**Kick-off memo: 18 L folding spraying drone**

Contract sprayers who treat small, steep or wet fields need a battery-powered spraying drone that travels in a pickup beside the chemicals and works from a field track. We plan 200 a year.

**Work**
- The tank takes 18 L of liquid.
- The drone sprays at least 2.5 L/min at about 3 bar, and one battery charge empties a full tank.
- Operators keep their chargers, which suit 44.4 V twelve-cell lithium packs.

**Flight**
- Take-off mass is at most 50 kg, with full tank and battery.
- Total lift at 44.4 V is at least 1.4 times the full weight.
- If one motor stops, the drone must still come down upright. It may lose its heading.

**Size**
- Ready to fly, it fits a circle of 2.8 m, blade tips included.
- Packed, it fits 1.2 × 1.0 × 0.6 m high, standing on its own landing gear.

**Handling**
- One person packs and opens it by hand, without tools or loose parts.
- The battery is changed without tools.

**Ground**
- It stands full on a 15° slope in any direction.
- In 70 mm stubble, only the landing gear touches.
- It survives a touchdown that puts twice its full weight on the gear, shared by both sides.

**Environment**
- It works from 5 to 40 °C in dust and its own spray mist, and is rinsed with water after each day. Spray residue must not reach the motor electronics.

Processes, materials and suppliers are open.

The designer's answer:

## What 18 litres asks of each rotor

I estimate 25 kg dry with the battery, so 43 kg at take-off. I size for 44 kg, or 432 N, to allow for hoses and cables.

| Choice | Alternative | Why it loses |
|---|---|---|
| Six rotors | Four | Efficient, but with one stopped two opposite rotors must carry nearly all the weight, at twice their hover thrust |
| | Eight | A 2.8 m circle takes eight 0.69 m propellers, with 10% more disc area than six of 0.76 m. Two more arms, about 1.7 kg each, cost more power than that saves |
| Arms fold level | Arms fold down | A corner arm reaches 350 mm to its rotor and 42 mm beyond. Its hinge is only 348 mm above the ground |
| Middle hinges 360 mm out | 525 mm, as at the corners | Packed width is 2 × (525 + 27 + 50) = 1,204 mm |
| Battery in the middle | Battery 300 mm ahead of the middle | The centre of mass lies 5.9 × 300 / 25 = 71 mm forward when the tank is empty |
| Swing-bolt lock | Threaded sleeve | The pivot ears reach 34 mm off the arm's axis, so the thread would exceed 68 mm, in grit and residue |

Six rotors on an 875 mm radius lie 875 mm apart. Propellers of 762 mm leave 113 mm between tips.

## Lift, torque and battery

Hover takes 432 / 6 = 72 N a rotor. The ideal power is 72^1.5 / √(2 × 1.225 × 0.456) = 578 W. I allow 2.65 N m at 2,900 rpm, which is 805 W at the shaft.

The direct-drive motor is rated at 3 N m and peaks at 5. Its 100 rpm/V suits 44.4 V without a gearbox. I expect 115 N a rotor at 44.4 V and 136 N on a fresh pack. Two 12 × 24 × 6 mm bearings, 26.5 mm between centres, carry the rotor.

The pack is 44.4 V × 20 Ah = 888 Wh. At 5.6 kW it hovers the full drone for 9.5 minutes. Four 015 tips and two 01 tips pass about 3.1 L/min at 3 bar, and empty the tank in under 6 minutes.

## Arms that fold round the tank

Front arms fold back 161° and rear arms forward 151°. The middle arms then fold back 90° outside them.

A clip on each front stub snaps over a rubber sleeve on the folded arm. Without it, the arm would need a loose strap in the vehicle. The clip lets go at about 75 N, 119 mm from the pivot: 8.9 N m, which holds the arm up to about 1.7 g sideways. Both clips are the same piece, turned over on the left.

At full thrust a middle stub carries 136 N × 712 mm = 97 N m where it leaves its root block. The 38 × 34 mm tube has a section modulus of 1,935 mm³, so it sees 50 MPa. Outer tubes are 35 × 31 mm.

Each hinge turns on an 8 mm shoulder screw, 27 mm beside the arm's axis. An M6 swing bolt opposite pulls the faces shut. 2 N m on its knob gives about 1.9 kN. The face is set back 0.4 mm on the lock's side, so the bolt also levers about 1.6 kN into the pivot. The faces meet about 19 mm above and below the axis, and 3.5 kN × 19 mm keeps them shut to about 65 N m. A middle arm applies about 30 N m in hover and 63 at full thrust, after its own weight.

The knob's collar sinks 3 mm into its lug, so a tightened bolt can't swing out. Five turns free it, and the nut stays on.

## Tank, battery and frame share the middle

The tank is 670 × 352 × 150 mm. Its floor slopes 12° from both ends to a central sump. The battery's foot sits in a recess in the tank's top, which also breaks the surge of the liquid. A tunnel drains the recess.

Two deck plates, 46 mm apart, clamp six root blocks. The pack drops through them onto a blind-mate socket, and latches that its handle frees hold it. A funnel keeps rain off the upper plate and leads it down the well.

Four silicone balls of 1 N/mm carry the 210 g controller shelf at 22 Hz, against 48 Hz from the rotors.

## Standing in stubble

Two tube loops stand 540 mm apart. The filter bowl is the lowest item above them, at 84 mm. Half a hard touchdown, 430 N, on the middle of one foot gives at most 430 × 560 / 4 = 60 N m. The 18 × 1.5 mm tube then sees about 203 MPa, against a yield near 240.

## Making 200 a year

| Pieces | Material | Process and what it asks |
|---|---|---|
| Canopy | ABS | Thermoformed; side walls drafted 3°, openings routed |
| Tank | HDPE | Rotationally moulded, 3 mm wall; threaded neck and bosses spin-welded on |
| Deck plates, hub straps | 7075-T6 | Laser-cut flat profiles |
| Hinge fittings, propeller hubs | 7075-T6 | Milled |
| Root blocks, leg sockets, motor mounts | 6061-T6 | Milled, with split clamps on blocks and mounts |
| Motor bases and bells | 6061-T6 | Turned, then milled and drilled |
| Blades, tee shells | PA6-GF30 | Injection moulded; drafted, thick blade roots cored |
| Skids, crossbars | 6061-T6 | Tube bent or sawn |
| Battery tray, pump bracket | 5052-H32 | Laser-cut and bent |
| Battery guide, clips, tank brackets | Acetal | Milled |
| Well walls, controller shelf | Phenolic laminate | Milled from sheet |
| Hinge bushes | Phosphor bronze | Turned |
| Bungs | EPDM | Die-cut |
| Rests, sleeves | EPDM | Sawn to length |

Bought parts include stators, magnet rings, bearings, carbon tubes with an outer glass ply, 60 A speed controllers, the pack, pump, flow meter, filter and nozzles.

## Wires and liquid through a moving joint

Each arm's 8 mm harness and 6 mm hose run inside its tubes. Slit bungs grip them on both sides of the hinge. Folding draws out up to 76 mm at a corner and 42 mm at a middle arm. Harness and hose are laid round each other in the stub, and that lay takes up the slack when the arm opens.

The hose leaves through a gland under the mount's neck, so it never enters the controller's pod. Silicone liners seal the motor leads where they pass the pod's roof.

## Building and servicing it

1. Weld the fittings to the tank, and close both skids and crossbars round it.
2. Fit socket, tray, power board and root blocks to the lower plate, and screw it to the legs.
3. Hang the arms while the deck is open. Draw the leads through, set the bungs and plug in.
4. Close the upper plate, then fit electronics, canopy, propellers and battery.

Five screws and the antenna's lead free the canopy, and three screws open a motor pod. The filter bowl unscrews by hand. Four screws free a hub strap and both its blades.

## Verdict on the brief

| Target | Verdict |
|---|---|
| 18 L | Met, with 20 mm of air above |
| 2.5 L/min at 3 bar | To be tested; 3.1 from the tips, and the pump is rated 5 L/min at 3.5 bar |
| One charge a tank | To be tested; 9.5 min of full-weight hover with the pack run flat, or 7.6 on 80% of it, against 7.2 min at 2.5 L/min |
| 44.4 V chargers | Voltage met, 12 × 3.7 V; the pack's two power contacts and CAN can't balance its cells from a charger, so a balance port on the pack and a lead to the chargers must be specified |
| 50 kg | Met on the estimate, 43 to 44 kg; to be weighed |
| Lift 1.4 times weight | To be tested; 6 × 115 / 432 = 1.6 |
| Upright with one motor stopped | To be tested; the opposite rotor idles and four carry 108 N each, of 115 at 44.4 V. That is above rated torque, so it must land at once. At 40 °C the air is 8% thinner, which leaves nothing for levelling, so a propeller or motor with more thrust must be worked out first |
| 2.8 m circle | Met, 2.51 m |
| 1.2 × 1.0 × 0.6 m packed | Met, about 1.07 × 0.88 × 0.50 m |
| Packing by hand, no loose parts | Folding met; all arms fold by hand and snap into clips that stay on the drone. Locking and freeing the hinges by hand isn't shown until the lever that replaces the knobs is drawn and its hand force worked out |
| Battery without tools | Met; its handle frees the latches, and it lifts straight out |
| 15° slope | Met; even with its mass at arm height it tips beyond 35° |
| 70 mm stubble | Met, 84 mm |
| Touchdown at twice weight | To be tested; I estimate 133 MPa in the deck plates at the legs in a drifting landing |
| Mist, dust, rinsing, 5 to 40 °C | To be tested, after a change to the pods: their covers have no gasket and a 2.5 mm weep hole, so residue can reach the controllers' screw terminals. They need a gasket, a shielded drain and sealed terminals |
| 200 a year | The processes suit 1,200 arms and 2,400 blades a year; suppliers have yet to confirm capacity |

These weak spots remain, and the first two must change:
- A middle hinge has only about 2 N m in hand at full thrust, and that depends on the operator's 2 N m on the knob. The knob must give way to a lever that sets the clamping force itself, with a catch that keeps it shut in flight. The force has to be worked out, and the bolt and pivot checked for it.
- The arms have no fuses of their own. A blown fuse would stop a sound motor, so only the pack's 400 A fuse guards them. A shorted harness could burn before that opens, so each arm needs a fuse on the power board that carries the motor's peak current but opens before the harness overheats; its rating has to be worked out.
- Blade roots and the hoses at the hinges need fatigue tests.

The model that follows still has the knobs and the unfused arms. I won't release it for flight until the hinge locks, the fuses and the pod seals are changed, and the thrust with one motor stopped is settled.

design.py (build123d, millimetres) builds the pieces and their assembly, and ends with product, the parts list, where each made piece names the folder of its shop programs. Its other words: bodies: what moves as one, the first standing still; joins: how the copies of a body hold; joints: a tree, each at 0 in the pose drawn; stops: copies that meet at the end of a range; cables: drawn only; order: each copy with the way it comes from, and how far; show: about six seconds of the product at work; bends: pressed aside as the other moves; carries: the load of its use; yearly: how many are made in a year; spec: the ratings, loads, sizes and flows of such a product; drives: what moves each axis; tools: tool points with their payload; balances: it walks, flies, swims or balances. Part 1 of 4:

FILE: design.py
"""Six-rotor folding crop sprayer, 18 L, folded for transport. The nose points to -x."""
import functools
import math

from build123d import *


LOW = (Align.CENTER, Align.CENTER, Align.MIN)
HIGH = (Align.CENTER, Align.CENTER, Align.MAX)
LEAD_IN = 0.5
CLEAR = {3: 3.4, 4: 4.5, 5: 5.5, 6: 6.6}
PITCH = {3: 0.5, 4: 0.7, 5: 0.8, 6: 1, 8: 1.25, 10: 1.5}

# Layout of the arms
ARM_Z = 348
CORNER_ANGLE = 30
ROTOR_RADIUS = 875
CORNER_HINGE, MIDDLE_HINGE = 525, 360
CORNER_REACH, MIDDLE_REACH = ROTOR_RADIUS - CORNER_HINGE, ROTOR_RADIUS - MIDDLE_HINGE
FRONT_FOLD, MIDDLE_FOLD, REAR_FOLD = 161, 90, 151
ARM_D, STUB_D, TUBE_WALL = 35, 38, 2

# Canopy
CANOPY_WALL, PAINT = 1.5, 0.12  # primer and colour coat
CANOPY_RIM, HULL_BASE = 312, 290
CANOPY_DRAFT, CANOPY_CORNER = 3, 6
HULL_ROWS = [(-289, 44, 46), (-279, 74, 77), (-257, 114, 117), (-231, 147, 144), (-195, 179, 166), (-153, 204, 181), (-105, 221, 189), (-47, 233, 190), (11, 237, 187),
             (60, 237, 182), (100, 237, 174), (135, 237, 164), (170, 237, 151), (210, 237, 135), (250, 237, 119), (295, 237, 101)]  # x, half width, height
HULL_STATIONS = (0, 16, 31, 42, 49, 54, 57, 59.5, 61.5, 63, 64, 65, 66, 67, 68.5, 70.5, 74, 79, 84)  # round a section, closest over the fin
# The tail's relief on the hull: the centre rib, the trough, the fin's foot and shoulder, and the hollow flank down to the wing's edge
RELIEF_X, RELIEF_BLEND, RELIEF_END = (60, 130, 190, 340), 30, 225
RELIEF_LINES = [(27, 8, (0, -5, -2, 26)), (45, 8, (0, -5, -5, 20)), (76, 10, (0, -3, 0, 30)), (113, 6, (0, 2, 12, 44)), (121, 4, (0, 2, 13, 46)),
                (131, 9, (0, -2, 2, 31)), (150, 18, (0, -4, -3, 13)), (180, 10, (0, 1, 2, 4))]  # y, blend to each side, rise at each x
FIN_PROFILE = [(125, 0, 25), (165, 9, 25), (320, 79, 10)]  # x, height, blend
FIN_SECTION = [(82, 0, 9), (102, 1, 7), (114, 0, 6)]  # y, share of the height, blend
FIN_PEAK, FIN_RAKE = (244, 454), 45  # the fin's back falls from there to the tail wall
CANOPY_HALF, WING_X, TAIL_X, TAIL_HALF = 176, 227, 291, 104
FILLER_X, FILLER_NOTCH_X, FILLER_NOTCH_HALF, FILLER_NOTCH_R = 302, 237, 66, 28
SPINE_X, SPINE_R, SPINE_CROWN, SPINE_HALF, SPINE_FLANK, SPINE_EDGE_R = -93, 205, 4, 71, 26, 5
SCOOP_TIP, SCOOP_END, SCOOP_HALF, SCOOP_R, SCOOP_AT = -262, -100, 30, 330, (-37, 177)
DECK = [(-129, 522), (-101, 495), (-73, 475), (-44, 463), (-17, 456), (24, 450), (94, 444), (130, 442), (160, 443), (190, 456), (225, 490)]
BAY_X, BAY_LENGTH, BAY_WIDTH, BAY_CORNER, BAY_FLOOR, BAY_LIP, BAY_DRAFT = -2, 190, 130, 8, 384, 1, 1.5
DIMPLES, DIMPLE_Z, DIMPLE_D, DIMPLE_DRAFT = [(-109, 141), (107, 131)], 425, 10, 6
TAIL_DIMPLE_X, TAIL_DIMPLE_Z = 211, 420
ARM_NOTCH_R, SCOOP_EDGE_R, CREASE_R = 23, 4, 3
RIM_R, DIMPLE_RIM_R = 2.8, 2.2
ANTENNA_X, ANTENNA_SEAT_Z, ANTENNA_SEAT_D, ANTENNA_SEAT_DRAFT, ANTENNA_HOLE = 120, 441, 30, 45, 12

# Landing gear: each skid loop is flat, and leans in toward the body
SKID_D, SKID_WALL, SKID_BEND_R = 18, 1.5, 45
SKID_TRACK, SKID_LEAN = 540, 24
SKID_FOOT, SKID_KNEE, SKID_FLARE, SKID_RAKE = 280, 68, 58, 26  # half the foot, the knee's height in the loop, the angles below and above it
CROSSBAR_D, CROSSBAR_WALL = 16, 1.5
SOCKET_D, SOCKET_HEAD, SOCKET_LENGTH, SOCKET_PIN = 25, 27, 57, 44  # along the leg, from the lower plate
SOCKET_HEEL, SOCKET_TOE, SOCKET_FOOT, SOCKET_SCREWS = -20, 23, 11, (-12, 14)
TEE_WALL, TEE_BELOW, TEE_ABOVE, TEE_BRANCH, TEE_FLOOR, TEE_PIN, TEE_DRAFT = 2, 11, 19, 32, 15, 24, 5
SOCKET_PLAY, TEE_PLAY = 0.2, 0.1  # on the diameter, and a side
LEG_SLEEVE_D, LEG_SLEEVE_LENGTH = 22, 48
CLIP_THICK, CLIP_WALL, CLIP_SLIT, CLIP_LUG, CLIP_HALF, CLIP_WEB = 10, 2, 3, 8, 5, 10
BRACKET_Z, BRACKET_SCREW_Y, BRACKET_TIP = 229, 140, 7

# Tank
TANK_WALL, TANK_TOP, TANK_HALF, TANK_EDGE_R = 3, 293, 176, 18
TANK_KEEL, TANK_FLAT, TANK_SLOPE, TANK_KEEL_R = 143, 55, 12, 200
TANK_END_GAP, TANK_END_LOW, TANK_CORNER_R, TANK_COVE_R = 24, 170, 26, 8  # the end faces run beside the legs, down to that height
LOBE_ROOT, LOBE_NOSE, LOBE_TAIL = (180, 133), (298, 95, 56), (372, 52, 46)  # x, half width, corner radius
NECK_D, NECK_TOP, NECK_BORE = 88, 347, 76
NECK_PITCH, NECK_TURNS, NECK_THREAD, THREAD_HIGH, THREAD_ROOT, THREAD_CREST, THREAD_PLAY = 6, 1.25, 10, 2, 3.4, 1.2, 0.3
THREAD_START = 45
SUMP_D, SUMP_DEPTH, SUMP_BORE = 40, 16, 26
FILTER_D, FILTER_HEAD, FILTER_WALL, FILTER_PORT = 54, 18, 2.5, (38, 9)  # the port's reach and depth
BOWL_THREAD, BOWL_PITCH, BOWL_SPIGOT, BOWL_DEPTH, BOWL_RIBS = 45, 1.5, 6, 22, 12
BOWL_SEAL_CORD, BOWL_SEAL_SEAT = 2, (50.4, 1.5)  # the O-ring is squeezed 25%
SCREEN_D, SCREEN_BORE, SCREEN_SEAT, SCREEN_WINDOW, DOWNPIPE_BORE = 22, 19, 4, (10, 13), 15
CAP_SPIGOT, GASKET_STRETCH, STRAINER_D, STRAINER_SEAT = 70, 1.4, 80, 80.5
CAP_WALL, CAP_HEIGHT, CAP_RIBS, GASKET_THICK, GASKET_SQUEEZE, STRAINER_RIM = 3, 26, 36, 2, 0.3, 1.5
NECK_FLANGE_D, NECK_FLANGE, NECK_HOLE = 96, 3, 82
TANK_NUT_D, TANK_NUT_FOOT_D, TANK_NUT_HEIGHT, TANK_NUT_THREAD = 14, 20, 11, 9
RECESS_SIZE, RECESS_Z, RECESS_CORNER, RECESS_R, RECESS_DRAFT = (202, 146), 223, 12, 6, 3  # for the foot of the battery; it also breaks the surge of the liquid
DRAIN_X, DRAIN_D, DRAIN_R = -76, 14, 5  # a moulded tunnel from the recess to the open air

PLATE, UPPER_PLATE, DECK_GAP = 3, 2.5, 46
LOWER_Z, UPPER_Z = ARM_Z - DECK_GAP / 2 - PLATE, ARM_Z + DECK_GAP / 2
FLOOR_Z, ROOF_Z = LOWER_Z + PLATE, UPPER_Z + UPPER_PLATE
LOWER_OUTLINE = [(-256, 45), (-224, 132), (-203, 158), (-60, 166), (60, 166), (203, 158), (228, 128), (228, 40)]
UPPER_OUTLINE = [(-246, 46), (-174, 142), (-110, 152), (-40, 166), (40, 166), (110, 146), (174, 142), (224, 52)]
PLATE_CORNER = 12
NOSE_HATCH, TAIL_HATCH = (-158, 100, 94), (132, 56, 76)  # x, length, width: an arm's plug and hose are reached through them
DECK_WINDOWS, DECK_WINDOW = (70, 129), (48, 34)  # they lighten the lower plate and drain the deck
BLOCK_LENGTH, BLOCK_WIDTH, BLOCK_LIP, BLOCK_SLIT, BLOCK_WINDOW, BLOCK_EDGE = 50, 56, 4, 1.5, 20, 2
BLOCK_BOLTS, BLOCK_KEEPER_X, KEEPER_SEAT_D, KEEPER_SEAT = (17, 23.3), 17, 6.5, 1.7
CORNER_BLOCK, MIDDLE_BLOCK = 186, 138  # from the centre
POST_D, POST_THREAD, POST_STUD = 8, 10, 10
END_STANDOFFS = [(-232, 32), (212, 32)]
WELL_LENGTH, WELL_Y, WELL_TABS, WELL_TAB = 170, 68, 45, 24
PACK_LENGTH, PACK_WIDTH, PACK_HEIGHT, PACK_CORNER, PACK_PLAY, PACK_BARB = 184, 122, 180, 7, 0.3, 0.8  # 4 l for 888 Wh
PACK_TAPER, PACK_TAPER_HEIGHT, LATCH_LENGTH = 4, 14, 30  # the foot finds the well from anywhere in the bay
GUIDE_SIZE, GUIDE_CORNER, GUIDE_HEIGHT, GUIDE_FUNNEL, GUIDE_SCREWS = (204, 146), 8, 8.5, 4, (95, 66)
SHEET, TRAY_Z, TRAY_LENGTH, TRAY_HALF, TRAY_FLANGE, TRAY_BOLTS = 1.5, 227, 190, 66, 22, (70, 80)
PACK_PAD, PAD_LENGTH, PAD_WIDTH, PAD_X = 1.5, 140, 110, 12
DOCK_X, DOCK_LENGTH, DOCK_WIDTH, DOCK_HEIGHT, DOCK_SCREW_Y, DOCK_PIN_Y, LEAD_Z = -80, 24, 42, 30, 14, 9, 346

# Electronics in the nose, plumbing in the tail
BOARD_X, BOARD_LENGTH, BOARD_WIDTH, BOARD_THICK, BOARD_CORNER, BOARD_POST, BOARD_POST_FLATS = -152, 112, 90, 3, 4, 10, 5.5
BOARD_Z = FLOOR_Z + BOARD_POST
BOARD_HOLES = [(x, side * y) for x, y in ((-200, 38), (-156, 39)) for side in (1, -1)] + [(-106, 0)]
PLUG_X, PLUG_Y, PLUG_SIZE = (-139, -122, -105), 25, (15.5, 26, 8.5)  # the pins of the front, middle and rear arm's socket, and its size with the plug in it
PLUG_PIN_D, PLUG_PIN_PITCH, PLUG_HEEL, PLUG_SOCKET, PLUG_SIGNAL = 2.7, 7.2, 1, 17.3, (3.65, 2, 1)  # XT60IPW-M
TERMINAL_X, TERMINAL_Y, TERMINAL_SIZE = -123, 11, (16, 16, 17)
TERMINAL_PIN_D, TERMINAL_PIN_PITCH, TERMINAL_ROWS = 1.5, 2.54, 6  # a 400 A power element with 36 pins
PUMP_PLUG_X, SIGNAL_PLUG_X, SUPPLY_PLUG, METER_PLUG = -196, -150, (-184, 33), (-196, -16)
SHELF_X, SHELF_SIZE, SHELF_WINDOW = -166, (110, 128), (-186, 40, 38)  # the plugs of the leads from the deck pass its window
DAMPER_D, DAMPER_HEIGHT, DAMPER_WALL, DAMPER_HOLE, DAMPER_LIP, DAMPER_AT = 14, 10, 0.8, 7, 0.8, (46, 55)
SHELF_Z = ROOF_Z + DAMPER_HEIGHT
TOP_OF_SHELF = SHELF_Z + UPPER_PLATE
CONTROLLER_X, CONTROLLER_SIZE, LEAD_RISE, RIBBON_SOCKET = -140, (44, 76, 18), 6, (6, 18, 6.5)
MODULE_AT, MODULE_SIZE = (-187, 34), (34, 20, 12)
PUCK_X, PUCK_D, PUCK_HEIGHT = 183, 42, 14  # the compass lies in the tail, far from the battery current
GROMMET_X, GROMMET_HOLE, GROMMET_NOTCH, GROMMET_BORE, GROMMET_D, GROMMET_FLANGE, LEAD_HOLE = -241, 20, 18.6, 15, 25, 2, 14
MANIFOLD_X, MANIFOLD_SIZE, MANIFOLD_PORT, MANIFOLD_SCREW = 121, (44, 24, 38), 22, 16
PORT_X = [MANIFOLD_X + 14 * k for k in (1, 0, -1)]  # rear, middle and front arm
METER_AT, METER_SIZE, METER_SCREW, UNDER_Z = (45, 104), (36, 24, 26), 11, 303
PUMP_AT, PUMP_HEAD, PUMP_SCREWS, PUMP_BOLTS = (-234, 141), (68, 40, 50), [(-20, 118), (20, 118), (0, 76)], (62, 126)
PUMP_SHEET, PUMP_SPAN, PUMP_INLET, PUMP_OUTLET, PUMP_LEAD = 2, (48, 140), (112, 127), (122, 155), (84, 141)
SADDLE_D, SADDLE_THROAT = 11, 2
HARNESS_D, HOSE_D, HARNESS_DROP, HOSE_RISE = 8, 6, -6, 7
BUNG_THICK, BUNG_PRESS, STUB_BUNG_X = 6, 1.2, -10

# Fold hinge: x along the arm from the split plane, the pivot toward +y, the lock toward -y
FITTING_LENGTH, FITTING_WALL, TUBE_STOP, FITTING_LIP, FITTING_HEAD = 62, 2.5, 14, 3, 24
PIVOT_Y, EAR_R, EAR_HEEL_R, RAIL_FILLET = 27, 7, 4.5, 4.5
FORK_HALF, KNUCKLE_HALF, BUSH_FLANGE, BUSH_PLAY = 15, 7, 1, 0.1
FORK_GAP = KNUCKLE_HALF + BUSH_FLANGE + BUSH_PLAY
BUSH_D, BUSH_FLANGE_D, PIVOT_BORE, PIVOT_PLAY = 10, 12, 8, 0.04
PIVOT_HEAD, PIVOT_NECK, PIVOT_STUD = (13, 5.5), (4.6, 2.6), 11  # ISO 7379
FOLD_STOP, STOP_FLAT = 8.5, 12  # the knuckle's flat, which lands on the floor of the fork
LOCK_AT, LOCK_HALF, LOCK_OUT, LOCK_LUG, EYE_D, EYE_WIDTH, EYE_BOLT = (-7.5, -34), 9, 41, 8, 14, 7, 25
LOCK_THREAD = 6
# The lock's side of the knuckle's face is set back, so that the faces meet over and under the bore, and the swing bolt levers the pivot tight too:
# 2 N m on the knob give 1.9 kN in the bolt and 1.6 kN in the pivot, and the joint stays shut up to 65 N m; a middle arm puts 30 N m on it in hover, 63 at most
FACE_LAND, FACE_RELIEF = 6, 0.4
EYE_PLAY = (0.4, 0.2)  # round the eye, and to each side of it
NUT_D, NUT_LENGTH, NUT_COLLAR_D, NUT_COLLAR, NUT_TURNS = 25, 10, 11, 3.5, 5
NUT_FLUTES, FLUTE_D, FLUTE_DEPTH = 6, 8, 2.5
NUT_SEAT_D, NUT_SEAT = 11.5, 3  # the collar sinks three turns into the lug, so that a locked bolt can't swing out
EYE_PIN_BORE, WAY_EDGE, KEEPER_HOLE = 5.98, 1, 3.1
LUG_HALF, LUG_LENGTH, LUG_DROP, LUG_SCREW, FITTING_SLIT, SLIT_LENGTH, KEEPER_X = 6, 12, 8, 4.8, 2.5, 30, 50
WEAR_D, JAW_WRAP, JAW_ROOT, JAW_FILLET = 39, 230, 6, 4.5  # a jaw reaches that far round the sleeve, and springs open 1.9 a side
ARM_JAW, ARM_JAW_WALL, ARM_JAW_GAP = 24, 2.5, 0.4  # a pair of these, jaw to jaw, lets go at about 60 N
STUB_JAW, STUB_JAW_WALL = 34, 3  # this one holds a front arm alone: about 75 N, or 1.7 g across the arm
STUB_CLIP_X, MIDDLE_WEAR_X = -122, 295

# Whip antennas, under the rear stubs
WHIP_COLLAR_R, WHIP_DROP, WHIP_EAR_D, WHIP_EAR = 302, 29, 14, 4  # from the centre, and under the stub's axis
WHIP_D, WHIP_TIP_D, WHIP_BASE, WHIP_GRIP, WHIP_LENGTH = 13, 7, 22, 70, 205
SMA_D, SMA_PITCH, SMA_HOLE, SMA_FLATS, SMA_NUT, SMA_STUD, SMA_ENGAGED, SMA_TAIL = 6.35, 25.4 / 36, 6.5, 8, 2, 11.5, 5, (4.5, 11)  # SMA, 1/4-36 UNS

# Motor mount: the origin is where the rotor's axis crosses the arm's
POD_D, POD_TOP, POD_BOTTOM, POD_WALL, POD_ROOF, COVER = 84, 3, -15, 3.5, 4, 3
CLAMP_END, CLAMP_ROOT, CLAMP_STOP, CLAMP_ROOM, CLAMP_KEEPER_X = -98, -45, -60, -47, -68
CLAMP_RAIL, CLAMP_OUT, CLAMP_FILLET, CLAMP_SLIT, CLAMP_SAW, CLAMP_SLIT_END = 5.5, 28, 6.5, 1.5, 40, -73
CLAMP_SCREWS = [(x, side * 23.6) for x in (-91, -77) for side in (1, -1)]
WAY_D, WAY_Y, WAY_Z, LINER_D, LINER_LENGTH = 10, -7.5, -6, 11, 11
PILOT_D, MOTOR_PCD, COUNTERSINK_D, COVER_PCD, POD_BOSS = 30, 44, 9.2, 74, 4.5
PHASE_X, PHASE_D, PHASE_HOLE, PHASE_LINER_D = -24, 3, 4.5, 4.8
BOSS_D, BOSS_LENGTH, LAMP_AT = 18, 8, (-21.5, -17)
GLAND_X, GLAND_Z, GLAND_FLATS, GLAND_LENGTH = -52.5, -18.5, 12, 12
GLAND_THREAD, GLAND_PITCH, GLAND_STUD = 10, 1, 5
LAMP_HOLE, LAMP_STUD, WEEP_AT, WEEP_D = 8.2, 6, (-33, 6), 2.5
ESC_X, ESC_SIZE, ESC_CORNER, ESC_EAR, ESC_SCREW_Y = 4, (38, 66, 13.5), 8, 4.5, 28.5
ESC_LEDGE, ESC_TERMINALS = (7.5, 6.5), [-12.5 + 7.5 * k for k in range(5)]  # minus, plus and three phases
REST_WIDTH, REST_TOP, REST_LENGTH = 24, 23, 48

# Motor
MOTOR_D, BASE_THICK, BAND_BOTTOM, BAND_TOP, BELL_TOP = 86, 8, 12, 40, 46
BAND_WALL, MAGNET_THICK, MAGNET_WIDTH, POLES, SLOTS = 1.3, 1.8, 4.8, 42, 36
STATOR_D, STATOR_BORE, STATOR_Z, STATOR_STACK, SLOT_ROOT, TOOTH, COIL_END = 79, 34, 12.5, 23, 28, 2.6, 1.5
STATOR_FLAT, COIL_ROOM_D, COIL_ROOM = 15.5, 81, 2  # the flat brings the leads over their holes
SHAFT_D, SHAFT_HEAD_D, SHAFT_HEAD, SHAFT_END, SHAFT_PRESS = 12, 14, 2, 0.5, 0.03
BEARING_D, BEARING_WIDTH, BEARING_RING_D, BEARING_LIP_D = 24, 6, 15.8, 21  # 6901
BEARING_SEAT, JOURNAL_D = BEARING_D - 0.01, SHAFT_D + 0.005  # M6 and k5
BEARING_Z = (POD_TOP, STATOR_Z + STATOR_STACK - BEARING_WIDTH)
CIRCLIP_GROOVE, CIRCLIP_SLOT = 11.5, 1.1  # DIN 471
BELL_UNDER, BELL_RIM, BELL_SEAT_D = 38, 43, 44
VENTS, VENT_WIDTH, VENT_START, VENT_TOP = 12, 8, 21, 41.5  # channels under the bell fling out the air that they draw through the winding
SPACER_D, SPACER_BORE = 15.5, 12.1

# Propeller, 30 inch
HUB_LENGTH, HUB_WIDTH, HUB_THICK, STRAP_THICK, HUB_SCREW, BLADE_PIVOT = 82, 20, 7, 3, 13, 31
ROOT_WIDTH, ROOT_THICK, ROOT_SEAT, BLADE_TOE, BLADE_DRAFT = 24, 9, 12, 2.5, 1.5
ROOT_LENGTH = 26  # past the seat of its washers, the root runs out inside the aerofoil as a wedge
ROOT_BORE, SLEEVE_D, SLEEVE_LEAD, BOLT_BORE, ROOT_PLAY = 8.1, 7.9, 0.3, 5.1, 0.2
WASHER_BORE, WASHER_D, BLADE_WASHER = 8, 18, 1
RING_BORE, RING_CORD, RING_GROOVE, RING_DEPTH = 12, 2, (17, 11.6), 1.3  # the friction ring is squeezed 25%
HUB_GAP = ROOT_THICK + 2 * BLADE_WASHER + ROOT_PLAY
BLADE_Z = BELL_TOP + HUB_THICK + BLADE_WASHER + ROOT_THICK / 2
BLADE_ROWS = [(6, 10, 10, 0, 8.4, 0), (18, 12, 13, 1.5, 8.4, 0), (29, 14, 18, 9, 7.6, 0.2), (44, 18, 27, 17, 6.4, 0.6), (62, 23, 36, 21, 5.2, 1), (84, 24, 39, 22, 4.5, 1.5),
              (118, 23, 38, 21, 4, 2), (160, 21, 34, 18, 3.8, 2), (206, 18, 29, 15.5, 3.4, 2), (253, 15, 24, 13, 3, 2), (295, 13, 19, 11.5, 2.6, 2),
              (323, 11, 15, 10.5, 2.3, 2), (337, 9, 13, 10, 2.1, 3), (345, 5, 12, 10, 1.9, 6), (350, 0, 11, 10, 1.7, 9.5)]  # span, lead, trail, twist, thickness, rise
TRAILING_EDGE = 0.9
BLADE_SKIN = 3.3  # the thick root is cored out from below, between ribs that run with the pull
CORE_PINS, CORE_PIN_D, CORE_PIN_R, CORE_PIN_STEP = 7, 2, 8.2, 35  # they core the eye, and leave spokes of full height between them
CORE_LANES, CORE_PITCH, CORE_RIB, CORE_END, CORE_SWEEP = [(-1.5, 5), (-0.5, 7), (0.5, 7), (1.5, 5)], (5.2, 7.4), 3.2, 78, 2  # each lane's place and start; the pitch at both ends

# Nozzles
STEM_D, STEM_FOOT_D, STEM_TAPER, STEM_END = 12, 16, -88, -114
STEM_STUD, STEM_RELIEF, STEM_THREAD, BODY_STUD, TOMMY_D = 10.5, 2, 14, 12, 3
BODY_D, BODY_END, INLET_Z, INLET_OUT, VALVE_Z, VALVE_D, SPIGOT_D, SPIGOT = 17, -166, -124, 19, -147, 27, 16, 10
NOZZLE_CAP_D, NOZZLE_CAP_LENGTH, EXTENSION_LENGTH, CONE_CAP_LENGTH = 24, 22, 36, 30


def sin(angle):
    return math.sin(math.radians(angle))


def cos(angle):
    return math.cos(math.radians(angle))


def tan(angle):
    return math.tan(math.radians(angle))


def polar(radius, angle):
    return radius * cos(angle), radius * sin(angle)


def corners(x, y):
    return [(x, y), (-x, y), (-x, -y), (x, -y)]


def turned(outline, mode=Mode.ADD, on=Plane.XZ):
    """Revolves an outline of (radius, height) points about the plane's upright axis."""
    with BuildSketch(on, mode=Mode.PRIVATE) as section:
        Polygon(*outline, align=None)
    revolve(section.sketch, axis=Axis(on.origin, on.y_dir), mode=mode)


def rod(at, way, d, length, mode=Mode.ADD):
    with Locations(Plane(at, z_dir=way)):
        Cylinder(d / 2, length, align=LOW, mode=mode)


def hole(at, way, d, length):
    rod(at, way, d, length, Mode.SUBTRACT)


def tapped(at, way, d, depth):
    """A blind thread, with the drilled hole that the tap needs beyond it."""
    hole(at, way, d, depth)
    hole(at, way, round(d - PITCH[d], 1), depth + 2.5 * PITCH[d])


def block(x0, x1, y0, y1, z0, z1, mode=Mode.ADD):
    with Locations(((x0 + x1) / 2, (y0 + y1) / 2, (z0 + z1) / 2)):
        Box(abs(x1 - x0), abs(y1 - y0), abs(z1 - z0), mode=mode)


def eased(points, u):
    """The height at u of a line through (place, height, blend) points, level beyond its ends, with each corner rounded that far to both sides."""
    rates = [0] + [(b[1] - a[1]) / (b[0] - a[0]) for a, b in zip(points, points[1:])] + [0]
    ramps = [max(u - place, 0) + max(blend - abs(u - place), 0) ** 2 / (4 * blend) for place, height, blend in points]
    return points[0][1] + sum((after - before) * ramp for ramp, before, after in zip(ramps, rates, rates[1:]))


def slopes(rows, column):
    near = [(rows[max(k - 1, 0)], rows[min(k + 1, len(rows) - 1)]) for k in range(len(rows))]
    return [(b[column] - a[column]) / (b[0] - a[0]) for a, b in near]


def tube(d, bore, length):
    with BuildPart() as part:
        Cylinder(d / 2, length, align=LOW)
        Cylinder(bore / 2, length, align=LOW, mode=Mode.SUBTRACT)
    return part.part


def casing(size, corner, edge=0.8):
    """The case of a bought unit, standing on z = 0."""
    with BuildPart() as case:
        with BuildSketch():
            RectangleRounded(size[0], size[1], corner)
        extrude(amount=size[2])
        chamfer(case.edges().group_by(Axis.Z)[-1], edge)
    return case.part


def mouth(at, way, d, size=LEAD_IN):
    """The lead-in of a bore that starts at that point."""
    with Locations(Plane(at, z_dir=way)):
        Cone(d / 2 + size, d / 2, size, align=LOW, mode=Mode.SUBTRACT)


def facing(at, way):
    return Location(Plane(at, z_dir=way))


# ---------------------------------------------------------------- canopy
# Every body of the canopy takes an inset: 0 gives the painted side, the wall gives the side on the forming tool.

SCREW_SEATS = [(x, side * y, DIMPLE_Z) for x, y in DIMPLES for side in (1, -1)] + [(TAIL_DIMPLE_X, 0, TAIL_DIMPLE_Z)]
ANTENNA_SEAT = (ANTENNA_X, 0, ANTENNA_SEAT_Z)


def hull_point(x, half, high, angle):
    """An elliptic arch, which in the tail carries the relief and the fins."""
    y = half * cos(angle)
    lines = [(at, eased([(place, rise, RELIEF_BLEND) for place, rise in zip(RELIEF_X, rises)], x), blend) for at, blend, rises in RELIEF_LINES]
    relief = eased(lines + [(RELIEF_END, 0, 10)], abs(y)) + eased(FIN_PROFILE, x) * eased(FIN_SECTION, abs(y))
    return Vector(x, y, HULL_BASE + high * sin(angle) + relief)


def canopy_hull(inset):
    """Nose, flanks, trough and fins are one lofted skin."""
    angles, sections = [*HULL_STATIONS, 90, *[180 - a for a in HULL_STATIONS[::-1]]], []
    for (x, half, high), flare, rise in zip(HULL_ROWS, slopes(HULL_ROWS, 1), slopes(HULL_ROWS, 2)):
        arch = lambda points: Edge.make_spline(points, [Vector(0, 0, way * math.radians(high)) for way in (1, -1)], parameters=angles, scale=False)
        points = [hull_point(x, half, high, a) for a in angles]
        skin, inner = arch(points), []
        for a, point in zip(angles, points):
            normal = skin.tangent_at(point).cross(hull_point(x + 0.1, half + flare / 10, high + rise / 10, a) - point).normalized()
            inner.append(point - normal * inset)
        if x in (HULL_ROWS[0][0], HULL_ROWS[-1][0]):
            inner = [Vector(x, point.Y, point.Z) for point in inner]  # the ends stay flat
        sections.append(Wire([arch(inner), Edge.make_line(inner[-1], inner[0])]))
    return Solid.make_loft(sections)


def canopy_spine(inset):
    """The raised band over the nose, with its arrow-shaped scoop."""
    half, r, drop = SPINE_HALF - inset * tan(45 - SPINE_FLANK / 2), SPINE_R - inset, 80
    foot = half + drop * tan(SPINE_FLANK)
    with BuildPart() as scoop:
        for z in (410, 520):
            with BuildSketch(Plane.XY.offset(z)):
                Polygon((SCOOP_TIP + 14, -4), (SCOOP_END, -SCOOP_HALF + 14), (SCOOP_END, SCOOP_HALF - 14), (SCOOP_TIP + 14, 4), align=None)
                offset(amount=0.5 + (z - 410) * 0.5 + inset * math.hypot(1, 0.5))
        loft()
        hole((SCOOP_AT[0], -100, SCOOP_AT[1]), (0, 1, 0), 2 * (SCOOP_R - inset), 200)
    with BuildPart() as spine:
        with BuildSketch(Plane.XY.offset(HULL_BASE)) as band:
            with BuildLine():
                ThreePointArc((SPINE_X - r, -half), (SPINE_X - r - SPINE_CROWN, 0), (SPINE_X - r, half))
                Polyline((SPINE_X - r, half), (SPINE_X - r + drop, foot), (SPINE_X - r + drop, -foot), (SPINE_X - r, -half))
            make_face()
            fillet(band.vertices().sort_by(Axis.X)[:2], SPINE_EDGE_R - inset)
        revolve(axis=Axis((SPINE_X, 0, HULL_BASE), (0, 1, 0)), revolution_arc=115)
        add(scoop.part, mode=Mode.SUBTRACT)
        fillet(spine.edges(Select.LAST).sort_by(SortBy.LENGTH)[-4:].sort_by_distance((SCOOP_END - 100, 0, 600))[:2], SCOOP_EDGE_R - inset)
    return spine.part


def canopy_plan(inset):
    """The drafted side and tail walls, with the notch for the tank's filler."""
    with BuildPart() as plan:
        for rise in (-20, 200):
            shrink = inset + rise * tan(CANOPY_DRAFT)
            with BuildSketch(Plane.XY.offset(CANOPY_RIM + rise)) as outline:
                Polygon((-400, -CANOPY_HALF), (WING_X, -CANOPY_HALF), (TAIL_X, -TAIL_HALF), (TAIL_X, TAIL_HALF), (WING_X, CANOPY_HALF), (-400, CANOPY_HALF), align=None)
                offset(amount=-shrink, kind=Kind.INTERSECTION)
                with Locations((FILLER_NOTCH_X - shrink, 0)):
                    RectangleRounded(200, 2 * (FILLER_NOTCH_HALF + shrink), FILLER_NOTCH_R + shrink, align=(Align.MIN, Align.CENTER), mode=Mode.SUBTRACT)
                fillet(outline.vertices().filter_by(lambda v: v.X > TAIL_X - shrink - 0.1 or v.X > 0 and abs(v.Y) > TAIL_HALF), CANOPY_CORNER - inset)
        loft(ruled=True)
    return plan.part


def canopy_bay(inset, floor):
    with BuildPart() as bay:
        for z in (floor, 520):
            grow = inset + (z - BAY_FLOOR) * tan(BAY_DRAFT)
            with BuildSketch(Plane.XY.offset(z)), Locations((BAY_X, 0)):
                RectangleRounded(BAY_LENGTH + 2 * grow, BAY_WIDTH + 2 * grow, BAY_CORNER + grow)
        loft(ruled=True)
    return bay.part


def dimple(seat, d, draft, inset):
    """The drafted hollow over a flat seat."""
    with BuildPart() as hollow:
        for rise in (0, 10, 20):
            with BuildSketch(Plane(seat).offset(rise - inset)):
                Circle(d / 2 + inset * tan(45 - draft / 2) + rise * tan(draft))
        loft()
    return hollow.part


@functools.cache
def canopy_form(inset):
    """The canopy as a solid, before its openings are routed."""
    with BuildPart() as form:
        add(canopy_hull(inset))
        add(canopy_plan(inset), mode=Mode.INTERSECT)
        split(bisect_by=Plane((FIN_PEAK[0], 0, FIN_PEAK[1]), z_dir=(sin(FIN_RAKE), 0, cos(FIN_RAKE))).offset(-inset), keep=Keep.BOTTOM)
        tops = form.faces().filter_by(lambda f: f.normal_at().Z > 0.3)
        fillet(tops.edges().filter_by(lambda e: e.center().Z > CANOPY_RIM and e.center().X > HULL_ROWS[1][0]), CREASE_R - inset)
        add(canopy_spine(inset))
        with BuildSketch(Plane.XZ):
            with BuildLine():
                deck = Spline(*[(x, z - inset * math.hypot(1, s)) for (x, z), s in zip(DECK, slopes(DECK, 1))])
                Polyline(deck @ 1, (DECK[-1][0], 560), (DECK[0][0], 560), deck @ 0)
            make_face()
        extrude(amount=300, both=True, mode=Mode.SUBTRACT)
        add(canopy_bay(inset, BAY_FLOOR - inset), mode=Mode.SUBTRACT)
        fillet([e for e in form.edges(Select.LAST) if e.bounding_box().min.Z > ANTENNA_SEAT_Z - inset], RIM_R - inset)
        add(dimple(ANTENNA_SEAT, ANTENNA_SEAT_D, ANTENNA_SEAT_DRAFT, inset), mode=Mode.SUBTRACT)
        for seat in SCREW_SEATS:
            add(dimple(seat, DIMPLE_D, DIMPLE_DRAFT, inset), mode=Mode.SUBTRACT)
            fillet([e for e in form.edges(Select.LAST) if e.bounding_box().min.Z > seat[2] - inset + 0.1], DIMPLE_RIM_R - inset)
    return form.part


@functools.cache
def make_canopy():
    with BuildPart() as openings:
        with BuildSketch(Plane.YZ.offset(140)), Locations((0, ARM_Z - 40)):
            SlotCenterToCenter(80, 2 * ARM_NOTCH_R, rotation=90)
        notch = extrude(amount=200, mode=Mode.PRIVATE)
        with PolarLocations(0, 6, CORNER_ANGLE):
            add(notch)
        with BuildSketch(Plane.XY.offset(BAY_FLOOR - 5)), Locations((BAY_X, 0)):
            RectangleRounded(BAY_LENGTH - 2 * BAY_LIP, BAY_WIDTH - 2 * BAY_LIP, BAY_CORNER - BAY_LIP)
        extrude(amount=10)
        for seats, d in ((SCREW_SEATS, CLEAR[4]), ([ANTENNA_SEAT], ANTENNA_HOLE)):
            with Locations(*seats):
                Cylinder(d / 2, 4 * CANOPY_WALL)
    with BuildPart() as canopy:
        add(canopy_form(0))
        split(bisect_by=Plane.XY.offset(CANOPY_RIM))
        add(canopy_form(CANOPY_WALL), mode=Mode.SUBTRACT)
        add(openings.part, mode=Mode.SUBTRACT)
    return canopy.part


# ---------------------------------------------------------------- landing gear

SKID_PLANE = Plane((0, -SKID_TRACK / 2, SKID_D / 2), x_dir=(1, 0, 0), z_dir=(0, -cos(SKID_LEAN), sin(SKID_LEAN)))
KNEE_X = SKID_FOOT + SKID_KNEE / tan(SKID_FLARE)
KNEE = SKID_PLANE.from_local_coords((KNEE_X, SKID_KNEE, 0))
LEG_WAY = SKID_PLANE.x_dir * -sin(SKID_RAKE) + SKID_PLANE.y_dir * cos(SKID_RAKE)
LEG_TILT = math.degrees(math.acos(LEG_WAY.Z))
LEGS = [(1, 1), (-1, 1), (-1, -1), (1, -1)]  # mirror factors in x and y: left rear, left front, right front, right rear
TEE_ANGLE = math.degrees(math.acos(LEG_WAY.Y))
TANK_FACE = Vector(LEG_WAY.Z, 0, -LEG_WAY.X).normalized()
BRACKET_SIDE = (Vector(0, 1, 0) - LEG_WAY * LEG_WAY.Y).normalized()


def leg_point(z):
    """The axis of the left rear leg at that height."""
    return KNEE + LEG_WAY * ((z - KNEE.Z) / LEG_WAY.Z)


def on_leg(vector, leg):
    return Vector(vector.X * leg[0], vector.Y * leg[1], vector.Z)


def leg_frame(leg, z, toward):
    """z up the leg, x as near to toward as that allows."""
    toward = Vector(toward)
    return Location(Plane(on_leg(leg_point(z), leg), x_dir=on_leg(toward - LEG_WAY * toward.dot(LEG_WAY), leg), z_dir=on_leg(LEG_WAY, leg)))


def tank_floor(x):
    return TANK_KEEL + max(abs(x) - TANK_FLAT, 0) * tan(TANK_SLOPE)


CROSSBAR_Z = (tank_floor(leg_point(0).X) - CROSSBAR_D / 2 / cos(TANK_SLOPE)) / (1 - tan(TANK_SLOPE) * LEG_WAY.X / LEG_WAY.Z)
CROSSBAR_X, CROSSBAR_HALF = leg_point(CROSSBAR_Z).X, -leg_point(CROSSBAR_Z).Y - TEE_FLOOR
SOCKETS = [leg_frame(leg, LOWER_Z, (0, 0, 1)) for leg in LEGS]
TEES = [leg_frame(leg, CROSSBAR_Z, (0, 1, 0)) for leg in LEGS]
SOCKET_TOP = Rot(0, LEG_TILT, 0)  # the face against the lower plate, in the socket's frame
BRACKET_DEPTH = TANK_END_GAP * TANK_FACE.X - TANK_NUT_HEIGHT
BRACKET_REACH = (-BRACKET_SCREW_Y - leg_point(BRACKET_Z).Y) / BRACKET_SIDE.Y
BRACKET_FOOT = BRACKET_DEPTH - CLIP_SLIT / 2
BRACKETS = [Location(Plane(on_leg(leg_point(BRACKET_Z), leg), x_dir=on_leg(-TANK_FACE, leg), z_dir=on_leg(TANK_FACE, leg).cross(on_leg(BRACKET_SIDE, leg)))) for leg in LEGS]
TANK_NUTS = [place * facing((BRACKET_DEPTH + TANK_NUT_HEIGHT, -BRACKET_REACH, 0), (-1, 0, 0)) for place in BRACKETS]
LEG_LENGTH = (leg_point(LOWER_Z) - KNEE).length - SOCKET_HEAD


def skid_holes():
    """Point, direction and size of each cross hole, in the skid's frame."""
    into = Location(SKID_PLANE).inverse()
    spots = [(into * place * facing((0, 0, z), (0, 1, 0)), CLEAR[d]) for places, z, d in ((SOCKETS, -SOCKET_PIN, 4), (TEES, 0, 3)) for place in places[:2]]
    return [(spot.position, spot.z_axis.direction, d) for spot, d in spots]


def make_skid():
    """Bent soft, then aged."""
    top = (KNEE_X - LEG_LENGTH * sin(SKID_RAKE), SKID_KNEE + LEG_LENGTH * cos(SKID_RAKE))
    half = [(SKID_FOOT, 0), (KNEE_X, SKID_KNEE), top]
    with BuildPart() as skid:
        with BuildLine() as path:
            FilletPolyline(*[(-x, y) for x, y in half[::-1]], *half, radius=SKID_BEND_R)
        with BuildSketch(Plane((*top, 0), z_dir=(-sin(SKID_RAKE), cos(SKID_RAKE), 0))):
            Circle(SKID_D / 2)
            Circle(SKID_D / 2 - SKID_WALL, mode=Mode.SUBTRACT)
        sweep(path=path.wire())
        for at, way, d in skid_holes():
            hole(at - way * SKID_D, way, d, 2 * SKID_D)
    return skid.part


def crossbar_holes(with_pump):
    """y, direction and size of each cross hole in the front crossbar; the rear one is the same bar turned round, without the pump's holes."""
    pins = [(side * (CROSSBAR_HALF + TEE_FLOOR - TEE_PIN), on_leg(TANK_FACE, LEGS[1]), CLEAR[3]) for side in (1, -1)]
    return pins + [(y, Vector(1, 0, 0), CLEAR[4]) for y in PUMP_BOLTS if with_pump]


def crossbar(with_pump):
    with BuildPart() as bar:
        rod((0, -CROSSBAR_HALF, 0), (0, 1, 0), CROSSBAR_D, 2 * CROSSBAR_HALF)
        hole((0, -CROSSBAR_HALF, 0), (0, 1, 0), CROSSBAR_D - 2 * CROSSBAR_WALL, 2 * CROSSBAR_HALF)
        for y, way, d in crossbar_holes(with_pump):
            hole(Vector(0, y, 0) - way * CROSSBAR_D, way, d, 2 * CROSSBAR_D)
    return bar.part


def make_front_crossbar():
    return crossbar(True)


def make_rear_crossbar():
    return crossbar(False)


def make_leg_socket():
    def top(u, drop):
        return (SOCKET_TOP * Pos(u, 0, -drop)).position.X, (SOCKET_TOP * Pos(u, 0, -drop)).position.Z

    r = SOCKET_D / 2
    with BuildPart() as socket:
        with BuildSketch(Plane.XZ):
            toe = top(SOCKET_TOE, 0)
            Polygon(top(SOCKET_HEEL, 0), top(SOCKET_HEEL, SOCKET_FOOT), (-r - 0.5, -SOCKET_HEAD + 6), (-r - 0.5, -SOCKET_HEAD), (toe[0], -SOCKET_HEAD), toe, align=None)
        extrude(amount=r + 0.5, both=True)
        rod((0, 0, -SOCKET_LENGTH), (0, 0, 1), SOCKET_D, SOCKET_LENGTH - SOCKET_HEAD)
        hole((0, 0, -SOCKET_LENGTH), (0, 0, 1), SKID_D + SOCKET_PLAY, SOCKET_LENGTH - SOCKET_HEAD)
        mouth((0, 0, -SOCKET_LENGTH), (0, 0, 1), SKID_D + SOCKET_PLAY)
        hole((0, -SOCKET_D, -SOCKET_PIN), (0, 1, 0), CLEAR[4], 2 * SOCKET_D)
        for u in SOCKET_SCREWS:
            tapped((SOCKET_TOP * Pos(u, 0, 0)).position, -SOCKET_TOP.z_axis.direction, 5, SOCKET_FOOT)
    return socket.part


TEE_WAY = Vector(sin(TEE_ANGLE), 0, cos(TEE_ANGLE))
TEE_BOLTS = [(Vector(0, 0, 0), SKID_D), (TEE_WAY * TEE_PIN, CROSSBAR_D)]  # and the tube that each passes


def tee_body(grow):
    """Its three ends lean, so that the halves of the mould shut on a slope."""
    with BuildPart() as body:
        for way, d, length in ((Vector(0, 0, -1), SKID_D, TEE_BELOW), (Vector(0, 0, 1), SKID_D, TEE_ABOVE), (TEE_WAY, CROSSBAR_D, TEE_BRANCH)):
            with BuildPart():
                rod((0, 0, 0), way, d + 2 * grow, length + 2)
                split(bisect_by=Plane(way * length, z_dir=way + Vector(0, tan(TEE_DRAFT), 0)), keep=Keep.BOTTOM)
    return body.part


def make_left_tee_shell():
    """Two shells make the tee that joins a crossbar to a leg; each bolt passes through both shells and one tube."""
    with BuildPart() as shell:
        add(tee_body(TEE_WALL))
        add(tee_body(TEE_PLAY), mode=Mode.SUBTRACT)
        split(bisect_by=Plane.XZ, keep=Keep.BOTTOM)
        for at, d in TEE_BOLTS:
            hole(at, (0, 1, 0), CLEAR[3], d)
    return shell.part


def make_right_tee_shell():
    return mirror(make_left_tee_shell(), about=Plane.XZ)


def collar_screw(bore):
    """How far below a slit collar's centre its screw lies."""
    return bore / 2 + CLIP_WALL + CLIP_LUG / 2


def collar_piece(bore, limb, skew=0):
    """A slit collar, drawn shut by one screw, with the limb that it carries. Its bore may lean about y."""
    with BuildPart() as piece:
        with BuildSketch():
            SlotOverall(bore / cos(skew) + CLIP_THICK * tan(skew) + 2 * CLIP_WALL, bore + 2 * CLIP_WALL) if skew else Circle(bore / 2 + CLIP_WALL)
            RectangleRounded(2 * CLIP_HALF, bore / 2 + CLIP_WALL + CLIP_LUG, 2, align=(Align.CENTER, Align.MAX))
        extrude(amount=CLIP_THICK / 2, both=True)
        add(limb)
        Cylinder(bore / 2, bore, rotation=(0, -skew, 0), mode=Mode.SUBTRACT)
        Box(CLIP_SLIT, 2 * bore, CLIP_THICK, align=(Align.CENTER, Align.MAX, Align.CENTER), mode=Mode.SUBTRACT)
        hole((-bore, -collar_screw(bore), 0), (1, 0, 0), CLEAR[3], 2 * bore)
    return piece.part


def make_tank_bracket():
    """One cheek of the collar's lug runs on, behind the leg, to the tank's boss."""
    with BuildPart() as limb:
        with BuildSketch() as plan:
            with Locations((BRACKET_DEPTH, 0)):
                Rectangle(BRACKET_FOOT, BRACKET_REACH + BRACKET_TIP, align=Align.MAX)
            fillet(plan.vertices().group_by(Axis.Y)[0], 2)
        extrude(amount=CLIP_THICK / 2, both=True)
        hole((BRACKET_DEPTH, -BRACKET_REACH, 0), (-1, 0, 0), CLEAR[5], BRACKET_FOOT)
    return collar_piece(SKID_D, limb.part)


def make_leg_sleeve():
    return tube(LEG_SLEEVE_D, SKID_D, LEG_SLEEVE_LENGTH)


# ---------------------------------------------------------------- tank

def tank_plan(z, inset):
    end = leg_point(z).X - TANK_END_GAP
    near = []
    for way, (x, half, radius) in ((-1, LOBE_NOSE), (1, LOBE_TAIL)):
        taper = (LOBE_ROOT[1] - half) / (x - LOBE_ROOT[0])
        side = lambda u: LOBE_ROOT[1] - (u - LOBE_ROOT[0]) * taper - inset * math.hypot(1, taper)
        face = end - inset / TANK_FACE.X
        near += [(way * (x - inset), side(x - inset), radius - inset), (way * face, side(face), TANK_COVE_R + inset), (way * face, TANK_HALF - inset, TANK_CORNER_R - inset)][::-way]
    points = [(x, -y, r) for x, y, r in near] + near[::-1]
    with BuildSketch(Plane.XY.offset(z), mode=Mode.PRIVATE) as plan:
        Polygon(*[p[:2] for p in points], align=None)
        for x, y, r in points:
            fillet(plan.vertices().sort_by_distance((x, y, 0))[0], r)
    return plan.sketch


def thread_ridge(r, way, z, turns):
    """A coarse moulded thread that stands out of (way 1) or into (way -1) a wall of that radius, rising from that height."""
    path = Edge.make_helix(NECK_PITCH, turns * NECK_PITCH, r, (0, 0, z))
    half = [(r - way, THREAD_ROOT / 2), (r, THREAD_ROOT / 2), (r + way * THREAD_HIGH, THREAD_CREST / 2)]
    section = Face(Wire.make_polygon([(x, 0, z + h) for x, h in half] + [(x, 0, z - h) for x, h in half[::-1]]))
    return Solid.sweep(section, path, is_frenet=True)


def tank_recess(inset):
    """The core that forms the battery's recess."""
    with BuildPart() as core:
        for z in (RECESS_Z - inset, TANK_TOP + 20):
            grow = inset + (z - RECESS_Z) * tan(RECESS_DRAFT)
            with BuildSketch(Plane.XY.offset(z)), Locations((BAY_X, 0)):
                RectangleRounded(RECESS_SIZE[0] + 2 * grow, RECESS_SIZE[1] + 2 * grow, RECESS_CORNER + grow)
        loft(ruled=True)
        fillet(core.faces().sort_by(Axis.Z)[0].edges(), RECESS_R + inset)
    return core.part


@functools.cache
def tank_form(inset):
    with BuildPart() as form:
        low = tank_plan(TANK_END_LOW, inset)
        loft([low, tank_plan(TANK_TOP - inset, inset)], ruled=True)
        extrude(low, amount=TANK_END_LOW - TANK_KEEL + 5, dir=(0, 0, -1))
        with BuildSketch(Plane.XZ) as keel:
            Polygon((-TANK_FLAT, TANK_KEEL), (TANK_FLAT, TANK_KEEL), (500, tank_floor(500)), (500, 400), (-500, 400), (-500, tank_floor(500)), align=None)
            fillet(keel.vertices().group_by(Axis.Y)[0], TANK_KEEL_R)
            if inset:
                offset(amount=-inset, kind=Kind.INTERSECTION)
        extrude(amount=300, both=True, mode=Mode.INTERSECT)
        level = [f for f in form.faces() if abs(f.normal_at().Z) > 0.9]
        fillet([e for f in level for e in f.edges() if sum(e in g.edges() for g in level) == 1], TANK_EDGE_R - inset)
        rod((0, 0, TANK_KEEL + inset), (0, 0, -1), SUMP_D - 2 * inset, SUMP_DEPTH)
        fillet([e for e in form.edges().filter_by(GeomType.CIRCLE) if (e.arc_center - Vector(0, 0, TANK_KEEL + inset)).length < 0.01 and abs(e.radius - SUMP_D / 2 + inset) < 0.01], 3 + inset)
        add(tank_recess(inset), mode=Mode.SUBTRACT)
        fillet([e for e in form.edges(Select.LAST) if e.bounding_box().min.Z > TANK_TOP - inset - 0.01], RECESS_R - inset)
        with Locations((DRAIN_X, 0, RECESS_Z + 1)):
            Cone(DRAIN_D / 2 + inset + (RECESS_Z - TANK_KEEL) * tan(RECESS_DRAFT), DRAIN_D / 2 + inset, RECESS_Z - TANK_KEEL, align=HIGH, mode=Mode.SUBTRACT)
        fillet([e for e in form.edges(Select.LAST) if e.bounding_box().size.Z < DRAIN_D and abs(e.center().X - DRAIN_X) < 2 * DRAIN_D and abs(e.center().Y) < 2 * DRAIN_D], DRAIN_R - inset)
    return form.part


@functools.cache
def make_tank():
    """It holds 18 l with 20 mm of air over them."""
    with BuildPart() as tank:
        add(tank_form(0))
        add(tank_form(TANK_WALL), mode=Mode.SUBTRACT)
        hole((FILLER_X, 0, TANK_TOP), (0, 0, -1), NECK_HOLE, 2 * TANK_WALL)
        hole((0, 0, TANK_KEEL - SUMP_DEPTH), (0, 0, 1), SUMP_BORE, 2 * TANK_WALL)
    return tank.part


def make_filler_neck():
    """Spin-welded into the tank's top, where its origin lies. A mould that draws upward out of the recess can't form its thread"""
    r, bore, top = NECK_D / 2, NECK_BORE / 2, NECK_TOP - TANK_TOP
    with BuildPart() as neck:
        turned([(bore, -TANK_WALL), (NECK_HOLE / 2, -TANK_WALL), (NECK_HOLE / 2, 0), (NECK_FLANGE_D / 2, 0), (NECK_FLANGE_D / 2, 1), (r, NECK_FLANGE + 1), (r, top), (bore, top),
                (bore, top - TANK_WALL), (r - TANK_WALL, top - 2 * TANK_WALL), (r - TANK_WALL, 2 * NECK_FLANGE), (bore, NECK_FLANGE)])
        hole((0, 0, top), (0, 0, -1), STRAINER_SEAT, STRAINER_RIM)  # the strainer lies flush, and the gasket seals on the neck round it
        add(Rot(0, 0, THREAD_START) * thread_ridge(r, 1, top - NECK_THREAD, NECK_TURNS))
    return neck.part

GASKET_D, GASKET_BORE = NECK_D, CAP_SPIGOT - GASKET_STRETCH
CAP_Z = NECK_TOP + GASKET_THICK - GASKET_SQUEEZE  # the inside of the cap's top


def make_tank_cap():
    bore = NECK_D / 2 + THREAD_HIGH + THREAD_PLAY
    r, flanks = bore + CAP_WALL, THREAD_ROOT - (THREAD_ROOT - THREAD_CREST) / 2 * (1 + THREAD_PLAY / THREAD_HIGH) + 0.05
    with BuildPart() as cap:
        turned([(0, CAP_WALL), (r - 1.5, CAP_WALL), (r, CAP_WALL - 1.5), (r + 0.5, CAP_WALL - CAP_HEIGHT), (bore, CAP_WALL - CAP_HEIGHT), (bore, 0),
                (CAP_SPIGOT / 2, 0), (CAP_SPIGOT / 2, -3), (CAP_SPIGOT / 2 - 1, -4), (CAP_SPIGOT / 2 - 2, -4), (CAP_SPIGOT / 2 - 2, 0), (0, 0)])
        with Locations((0, 0, CAP_WALL - CAP_HEIGHT)), PolarLocations(r, CAP_RIBS):
            Cone(1.6, 1.1, CAP_HEIGHT - 3, align=LOW)
        add(Rot(0, 0, THREAD_START) * thread_ridge(bore, -1, NECK_TOP - NECK_THREAD - flanks - CAP_Z, NECK_TURNS))
        hole((0, 0, 0), (0, 0, 1), 2, CAP_WALL)  # vent
    return cap.part


def make_cap_gasket():
    return tube(GASKET_D, GASKET_BORE, GASKET_THICK)


def make_strainer():
    r = NECK_BORE / 2 - 0.5
    with BuildPart() as basket:
        turned([(r - 1.5, STRAINER_RIM), (STRAINER_D / 2, STRAINER_RIM), (STRAINER_D / 2, 0), (r, 0), (r - 8, -60), (0, -60), (0, -58.5), (r - 9.3, -58.5)])
        with Locations((0, 0, -18), (0, 0, -43)), PolarLocations(r - 4, 8):
            Box(14, 18, 20, mode=Mode.SUBTRACT)  # windows; their mesh is left out
    return basket.part


SUMP_END = TANK_KEEL - SUMP_DEPTH
BOWL_Z = SUMP_END - FILTER_HEAD


def make_filter_head():
    """Spin-welded on the sump's neck; the origin is the middle of the neck's end. The liquid falls through the downpipe, passes out through the screen, and rises round both to the port."""
    r, neck, spigot, (reach, depth) = FILTER_D / 2, SUMP_D / 2, BOWL_THREAD / 2, FILTER_PORT
    end = -FILTER_HEAD - BOWL_SPIGOT
    with BuildPart() as head:
        turned([(DOWNPIPE_BORE / 2, 0), (neck, 0), (neck, 10), (neck + 3, 10), (neck + 3, 3), (r, -1), (r, -FILTER_HEAD), (spigot, -FILTER_HEAD), (spigot, end), (spigot - FILTER_WALL, end),
                (spigot - FILTER_WALL, -FILTER_WALL), (SCREEN_D / 2, -FILTER_WALL), (SCREEN_D / 2, end + SCREEN_SEAT), (SCREEN_BORE / 2, end + SCREEN_SEAT), (SCREEN_BORE / 2, end), (DOWNPIPE_BORE / 2, end)])
        rod((-reach, 0, -depth), (1, 0, 0), 14, reach - spigot)
        hole((-reach, 0, -depth), (1, 0, 0), 9, reach - SCREEN_D / 2 - 2)
    return head.part


def make_filter_bowl():
    """The origin is on its rim, which is screwed up against the head."""
    r, bore, (seat, deep) = FILTER_D / 2, BOWL_THREAD / 2, BOWL_SEAL_SEAT
    with BuildPart() as bowl:
        turned([(0, -BOWL_DEPTH), (bore, -BOWL_DEPTH), (bore, -deep), (seat / 2, -deep), (seat / 2, 0), (r, 0), (r, -4), (bore + FILTER_WALL, -6),
                (bore + FILTER_WALL, -BOWL_DEPTH), (bore, -BOWL_DEPTH - FILTER_WALL), (0, -BOWL_DEPTH - FILTER_WALL)])
        with Locations((0, 0, -4)), PolarLocations(bore + FILTER_WALL, BOWL_RIBS):
            Box(3, 2, BOWL_DEPTH - 4, align=HIGH)
    return bowl.part


def make_filter_screen():
    """It is pushed on the downpipe, and stands on the bowl's floor."""
    with BuildPart() as screen:
        add(tube(SCREEN_D, SCREEN_BORE, BOWL_DEPTH - BOWL_SPIGOT + SCREEN_SEAT))
        with Locations((0, 0, 2)), PolarLocations(SCREEN_D / 2, 4):
            Box(SCREEN_D / 2, *SCREEN_WINDOW, align=LOW, mode=Mode.SUBTRACT)  # windows; their mesh is left out
    return screen.part


def make_bowl_seal():
    with BuildPart() as ring:
        Torus((BOWL_THREAD + BOWL_SEAL_CORD) / 2, BOWL_SEAL_CORD / 2)
    return ring.part


def make_tank_nut():
    """Spin-welded on the outside of the wall, which stays unpierced."""
    r, foot = TANK_NUT_D / 2, TANK_NUT_FOOT_D / 2
    with BuildPart() as nut:
        turned([(0, 0), (foot, 0), (foot, 2), (r, 2 + foot - r), (r, TANK_NUT_HEIGHT), (0, TANK_NUT_HEIGHT)])
        hole((0, 0, TANK_NUT_HEIGHT), (0, 0, -1), 5, TANK_NUT_THREAD)
    return nut.part


# ---------------------------------------------------------------- arms

class Arm:
    """The frames of one arm. hand: 1 folds to its left; spin: 1 turns anticlockwise from above."""

    def __init__(self, name, heading, fold, hand, spin):
        self.name, self.heading, self.fold, self.hand, self.spin = name, heading, fold, hand, spin
        self.middle = "middle" in name
        self.radius, self.reach, self.root = (MIDDLE_HINGE, MIDDLE_REACH, MIDDLE_BLOCK) if self.middle else (CORNER_HINGE, CORNER_REACH, CORNER_BLOCK)
        self.block = Rot(0, 0, heading) * Pos(self.root, 0, ARM_Z)
        self.hinge = Rot(0, 0, heading) * Pos(self.radius, 0, ARM_Z)
        self.pivot = self.hinge * Pos(0, hand * PIVOT_Y, 0)
        self.outer = self.pivot * Rot(0, 0, hand * fold) * Pos(0, -hand * PIVOT_Y, 0)
        self.eye = self.hinge * Pos(LOCK_AT[0], hand * LOCK_AT[1], 0) * Rot(0, 0, -hand * 90)
        self.nut = self.eye * facing((LOCK_LUG - NUT_SEAT - LOCK_AT[0], 0, 0), (1, 0, 0))
        self.motor = self.outer * Pos(self.reach, 0, 0)
        self.hub = self.motor * Rot(0, 0, 90)
        self.blades = [self.motor * Pos(0, side * BLADE_PIVOT, BLADE_Z) * Rot(0, 0, 180 + side * BLADE_TOE) for side in (1, -1)]


ARMS = [Arm("left front", 180 + CORNER_ANGLE, FRONT_FOLD, 1, -1), Arm("left middle", 270, MIDDLE_FOLD, 1, 1), Arm("left rear", 360 - CORNER_ANGLE, REAR_FOLD, -1, -1),
        Arm("right rear", CORNER_ANGLE, REAR_FOLD, 1, 1), Arm("right middle", 90, MIDDLE_FOLD, -1, -1), Arm("right front", 180 - CORNER_ANGLE, FRONT_FOLD, -1, 1)]
FRONT_ARMS, MIDDLE_ARMS, REAR_ARMS = ([a for a in ARMS if word in a.name] for word in ("front", "middle", "rear"))
CORNER_ARMS = [a for a in ARMS if not a.middle]
ALONG = Rot(0, 90, 0)  # lays a piece's z along the arm


def stub_length(arm):
    return arm.radius - TUBE_STOP - (arm.root - BLOCK_LENGTH / 2 + BLOCK_LIP)


def tube_length(arm):
    return arm.reach + CLAMP_STOP - TUBE_STOP


def carbon_tube(d, length, far):
    """Its hinge end is at z = 0. It comes with the holes for both locating screws, drilled in one jig: the second lies that far from the other end, square to the first."""
    with BuildPart() as part:
        add(tube(d, d - 2 * TUBE_WALL, length))
        hole((0, 0, KEEPER_X - TUBE_STOP), (1, 0, 0), KEEPER_HOLE, d)
        hole((0, -d, length - far), (0, 1, 0), KEEPER_HOLE, 2 * d)
    return part.part


def stub_tube(arm):
    return carbon_tube(STUB_D, stub_length(arm), BLOCK_KEEPER_X + BLOCK_LENGTH / 2 - BLOCK_LIP)


def outer_tube(arm):
    return carbon_tube(ARM_D, tube_length(arm), CLAMP_STOP - CLAMP_KEEPER_X)


def tube_place(frame, way, hand):
    """A tube in the hinge fitting that lies on that side of the split plane."""
    return frame * Location(Plane((way * TUBE_STOP, 0, 0), x_dir=(0, -hand, 0), z_dir=(way, 0, 0)))


BUNG_HOLES = [(0, HARNESS_DROP, HARNESS_D), (0, HOSE_RISE, HOSE_D)]
STUB_BUNG_D, ARM_BUNG_D = (d - 2 * TUBE_WALL + BUNG_PRESS for d in (STUB_D, ARM_D))


def bung(d):
    """Squeezed into the mouth of a tube, it closes on harness and hose."""
    # It goes over them from the side, through a knife cut from each hole to the rim; the cuts have no width
    with BuildPart() as part:
        with BuildSketch():
            Circle(d / 2)
            for x, y, size in BUNG_HOLES:
                with Locations((x, y)):
                    Circle(size / 2, mode=Mode.SUBTRACT)
        extrude(amount=BUNG_THICK)
    return part.part


def make_stub_bung():
    return bung(STUB_BUNG_D)


def make_arm_bung():
    return bung(ARM_BUNG_D)
